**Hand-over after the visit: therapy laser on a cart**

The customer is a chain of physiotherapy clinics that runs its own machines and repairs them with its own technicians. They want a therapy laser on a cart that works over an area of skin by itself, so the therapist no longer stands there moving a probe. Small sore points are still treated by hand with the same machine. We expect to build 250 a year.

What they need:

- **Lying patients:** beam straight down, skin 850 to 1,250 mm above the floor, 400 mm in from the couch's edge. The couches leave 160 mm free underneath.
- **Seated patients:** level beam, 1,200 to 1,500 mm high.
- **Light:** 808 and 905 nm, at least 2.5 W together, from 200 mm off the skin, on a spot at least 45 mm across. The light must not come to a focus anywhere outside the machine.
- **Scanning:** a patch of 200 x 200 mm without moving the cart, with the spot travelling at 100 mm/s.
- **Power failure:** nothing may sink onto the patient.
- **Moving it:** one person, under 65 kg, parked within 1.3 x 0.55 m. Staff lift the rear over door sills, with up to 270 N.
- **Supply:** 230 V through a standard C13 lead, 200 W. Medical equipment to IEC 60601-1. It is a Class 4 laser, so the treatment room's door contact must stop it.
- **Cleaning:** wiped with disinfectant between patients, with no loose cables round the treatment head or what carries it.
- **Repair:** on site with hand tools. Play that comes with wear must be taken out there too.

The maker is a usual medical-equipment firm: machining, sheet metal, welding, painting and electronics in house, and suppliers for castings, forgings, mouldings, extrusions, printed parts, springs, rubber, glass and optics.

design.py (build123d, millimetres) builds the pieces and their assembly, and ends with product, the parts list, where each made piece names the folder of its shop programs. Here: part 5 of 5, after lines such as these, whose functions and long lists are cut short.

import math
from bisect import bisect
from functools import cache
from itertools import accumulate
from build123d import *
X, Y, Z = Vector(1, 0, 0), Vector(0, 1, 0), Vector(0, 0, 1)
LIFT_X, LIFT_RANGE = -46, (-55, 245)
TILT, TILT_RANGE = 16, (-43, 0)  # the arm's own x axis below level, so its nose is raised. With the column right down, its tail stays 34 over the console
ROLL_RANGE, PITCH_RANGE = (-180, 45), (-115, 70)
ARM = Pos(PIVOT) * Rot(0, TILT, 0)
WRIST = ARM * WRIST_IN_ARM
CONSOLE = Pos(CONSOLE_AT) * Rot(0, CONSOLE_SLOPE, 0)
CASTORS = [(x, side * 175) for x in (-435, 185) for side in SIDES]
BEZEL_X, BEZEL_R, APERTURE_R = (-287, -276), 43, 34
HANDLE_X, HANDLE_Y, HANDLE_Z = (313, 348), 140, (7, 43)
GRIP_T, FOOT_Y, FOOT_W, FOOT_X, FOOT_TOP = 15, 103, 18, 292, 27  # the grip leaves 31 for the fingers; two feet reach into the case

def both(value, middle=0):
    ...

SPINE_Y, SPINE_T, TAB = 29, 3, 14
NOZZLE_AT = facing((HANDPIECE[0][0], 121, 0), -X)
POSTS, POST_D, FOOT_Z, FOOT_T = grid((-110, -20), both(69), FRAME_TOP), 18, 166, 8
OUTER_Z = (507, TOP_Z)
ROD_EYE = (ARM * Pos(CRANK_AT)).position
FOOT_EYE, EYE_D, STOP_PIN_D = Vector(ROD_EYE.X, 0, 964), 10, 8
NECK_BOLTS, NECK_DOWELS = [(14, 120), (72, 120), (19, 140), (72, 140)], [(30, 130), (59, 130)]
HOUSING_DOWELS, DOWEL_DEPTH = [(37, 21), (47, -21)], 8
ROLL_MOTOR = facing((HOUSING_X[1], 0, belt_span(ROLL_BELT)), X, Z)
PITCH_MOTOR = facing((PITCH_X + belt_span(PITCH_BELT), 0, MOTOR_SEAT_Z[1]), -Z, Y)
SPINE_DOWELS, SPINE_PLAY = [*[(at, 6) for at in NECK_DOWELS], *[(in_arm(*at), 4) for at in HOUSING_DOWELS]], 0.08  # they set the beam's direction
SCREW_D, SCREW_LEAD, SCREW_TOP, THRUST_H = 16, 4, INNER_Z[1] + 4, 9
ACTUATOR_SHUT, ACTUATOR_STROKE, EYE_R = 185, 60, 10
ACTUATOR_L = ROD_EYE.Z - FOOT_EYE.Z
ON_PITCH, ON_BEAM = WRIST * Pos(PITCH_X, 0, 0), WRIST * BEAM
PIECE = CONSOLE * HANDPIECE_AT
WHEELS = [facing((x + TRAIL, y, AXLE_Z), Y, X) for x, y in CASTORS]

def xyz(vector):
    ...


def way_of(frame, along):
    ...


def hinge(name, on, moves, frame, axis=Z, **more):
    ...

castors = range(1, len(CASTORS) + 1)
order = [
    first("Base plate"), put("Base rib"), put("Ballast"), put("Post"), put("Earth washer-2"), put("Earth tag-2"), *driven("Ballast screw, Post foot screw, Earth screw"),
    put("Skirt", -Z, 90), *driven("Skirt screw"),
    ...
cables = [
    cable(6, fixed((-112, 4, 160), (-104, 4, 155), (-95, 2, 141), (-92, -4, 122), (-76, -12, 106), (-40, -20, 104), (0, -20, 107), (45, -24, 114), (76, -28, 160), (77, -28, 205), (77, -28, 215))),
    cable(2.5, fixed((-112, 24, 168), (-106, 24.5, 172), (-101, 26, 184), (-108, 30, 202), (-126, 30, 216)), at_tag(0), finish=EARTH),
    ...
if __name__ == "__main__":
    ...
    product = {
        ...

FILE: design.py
        "joints": [
            {"name": "lift", "type": "slide", "on": "frame", "moves": "carriage", "at": [LIFT_X, 0, OUTER_Z[0]], "axis": [0, 0, 1], "range": list(LIFT_RANGE)},
            hinge("tilt", "carriage", "arm", ARM, Y, range=list(TILT_RANGE)),
            # Rolled past +15 degrees and pitched past -70, the head would meet the canopy; the controller bars that corner by the two absolute encoders
            hinge("wrist roll", "arm", "yoke", WRIST, X, range=list(ROLL_RANGE)),
            hinge("wrist pitch", "yoke", "head", ON_PITCH, range=list(PITCH_RANGE)),
            hinge("lift screw", "frame", "lift screw", Pos(LIFT_X, 0, FOOT_Z)),
            hinge("actuator swing", "carriage", "actuator", Pos(FOOT_EYE), Y, range=[-4, 4]),
            {"name": "actuator stroke", "type": "slide", "on": "actuator", "moves": "actuator rod", "at": xyz(FOOT_EYE + Z * 100), "axis": [0, 0, 1],
             "range": [ACTUATOR_SHUT - ACTUATOR_L, ACTUATOR_SHUT + ACTUATOR_STROKE - ACTUATOR_L]},
            {"name": "handpiece", "type": "slide", "on": "frame", "moves": "handpiece", "at": xyz((PIECE * NOZZLE_AT).position), "axis": xyz(way_of(PIECE, X)), "range": [0, 170], "loose": True},
            hinge("roll rotor", "arm", "roll rotor", WRIST * ROLL_MOTOR),
            hinge("pitch rotor", "yoke", "pitch rotor", WRIST * PITCH_MOTOR),
            *[hinge(f"swivel {k}", "frame", f"swivel {k}", Pos(*at, 60)) for k, at in zip(castors, CASTORS)],
            *[hinge(f"wheel {k}", f"swivel {k}", f"wheel {k}", at) for k, at in zip(castors, WHEELS)],
        ],
        # The end sensors halt the lift a few millimetres short of these.
        "stops": [{"joint": "lift", "at": LIFT_RANGE[0], "between": ["Top plate-1", "Glide cap-1"]}, {"joint": "lift", "at": LIFT_RANGE[1], "between": ["Lead nut-1", "Glide cap-1"]}],
        "loops": [{"between": ["actuator rod", "arm"], "at": xyz(ROD_EYE), "axis": [0, 1, 0]}],
        "couples": [
            {"follows": "lift screw", "drive": "lift", "ratio": -360 / SCREW_LEAD, "between": ["Lead screw-1", "Lead nut-1"], "unit": True},
            {"follows": "roll rotor", "drive": "wrist roll", "between": ["Roll pinion-1", "Roll pulley-1"], "belt": "Roll belt-1"},
            {"follows": "pitch rotor", "drive": "wrist pitch", "between": ["Pitch pinion-1", "Pitch pulley-1"], "belt": "Pitch belt-1"},
        ],
        "drives": [
            {"joint": "lift", "by": ["Lift motor-1", "Lift motor output-1"], "rated": 1000, "peak": 1150, "speed": 15, "brake": True},
            {"joint": "tilt", "by": ["Tilt actuator-1", "Tilt actuator rod-1"], "rated": 50, "peak": 85, "speed": 5, "brake": True},
            *[{"joint": f"wrist {axis.lower()}", "by": [f"{axis} motor-1", f"{axis} rotor-1"], "rated": 0.65, "peak": 1.45, "speed": 30, "brake": True}  # the belts bound the steady torque, the motors the peak
              for axis in ("Roll", "Pitch")],
        ],
        "tools": [{"on": "Bezel-1", "at": xyz((ON_BEAM * Pos(0, 0, BEZEL_X[0])).position), "payload_kg": 0}],  # it carries nothing but its head
        "rolls": {"along": [1, 0, 0], "wheels": [[f"wheel {k}", f"Castor tyre-{k}"] for k in castors]},
        "tolerances": {name: {"features": [{"at": list(at), "position": 0.07} for at in dowels]} for name, dowels in (  # of the dowels' holes
            ("Neck", [(x, 0, z) for x, z in NECK_DOWELS]), ("Roll housing", [(x, y, z) for x, z in HOUSING_DOWELS for y in both(SPINE_Y - DOWEL_DEPTH / 2)]),
            *[(name, [(x, y, z) for (x, z), _ in SPINE_DOWELS]) for name, y in zip(("Spine left", "Spine right"), both(SPINE_Y + SPINE_T / 2))])},
        "cables": cables,
        "order": order,
        "show": [
            {"move": {"lift": 150}, "seconds": 1},
            {"move": {"tilt": -26, "wrist roll": -90, "wrist pitch": -90}, "seconds": 1},
            {"light": True, "seconds": 0.4},
            {"move": {"wrist roll": -115, "wrist pitch": -110}, "seconds": 0.7},
            {"move": {"wrist roll": -65}, "seconds": 0.8},
            {"move": {"wrist pitch": -70}, "seconds": 0.6},
            {"move": {"wrist roll": -115}, "seconds": 0.8},
            {"move": {"tilt": 0, "wrist roll": 0, "wrist pitch": 0}, "seconds": 0.9},
            {"move": {"lift": 0}, "seconds": 0.8},
        ],
        "spec": {"grams": 55000, "volts": 230, "watts": 200,
                 "loads": [{"on": "Handle-1", "newtons": 270, "way": [0, 0, 1], "at": xyz((CONSOLE * Pos(HANDLE_X[1] - GRIP_T / 2, 0, HANDLE_Z[0])).position)}]},  # the rear castors lifted over a sill
    }
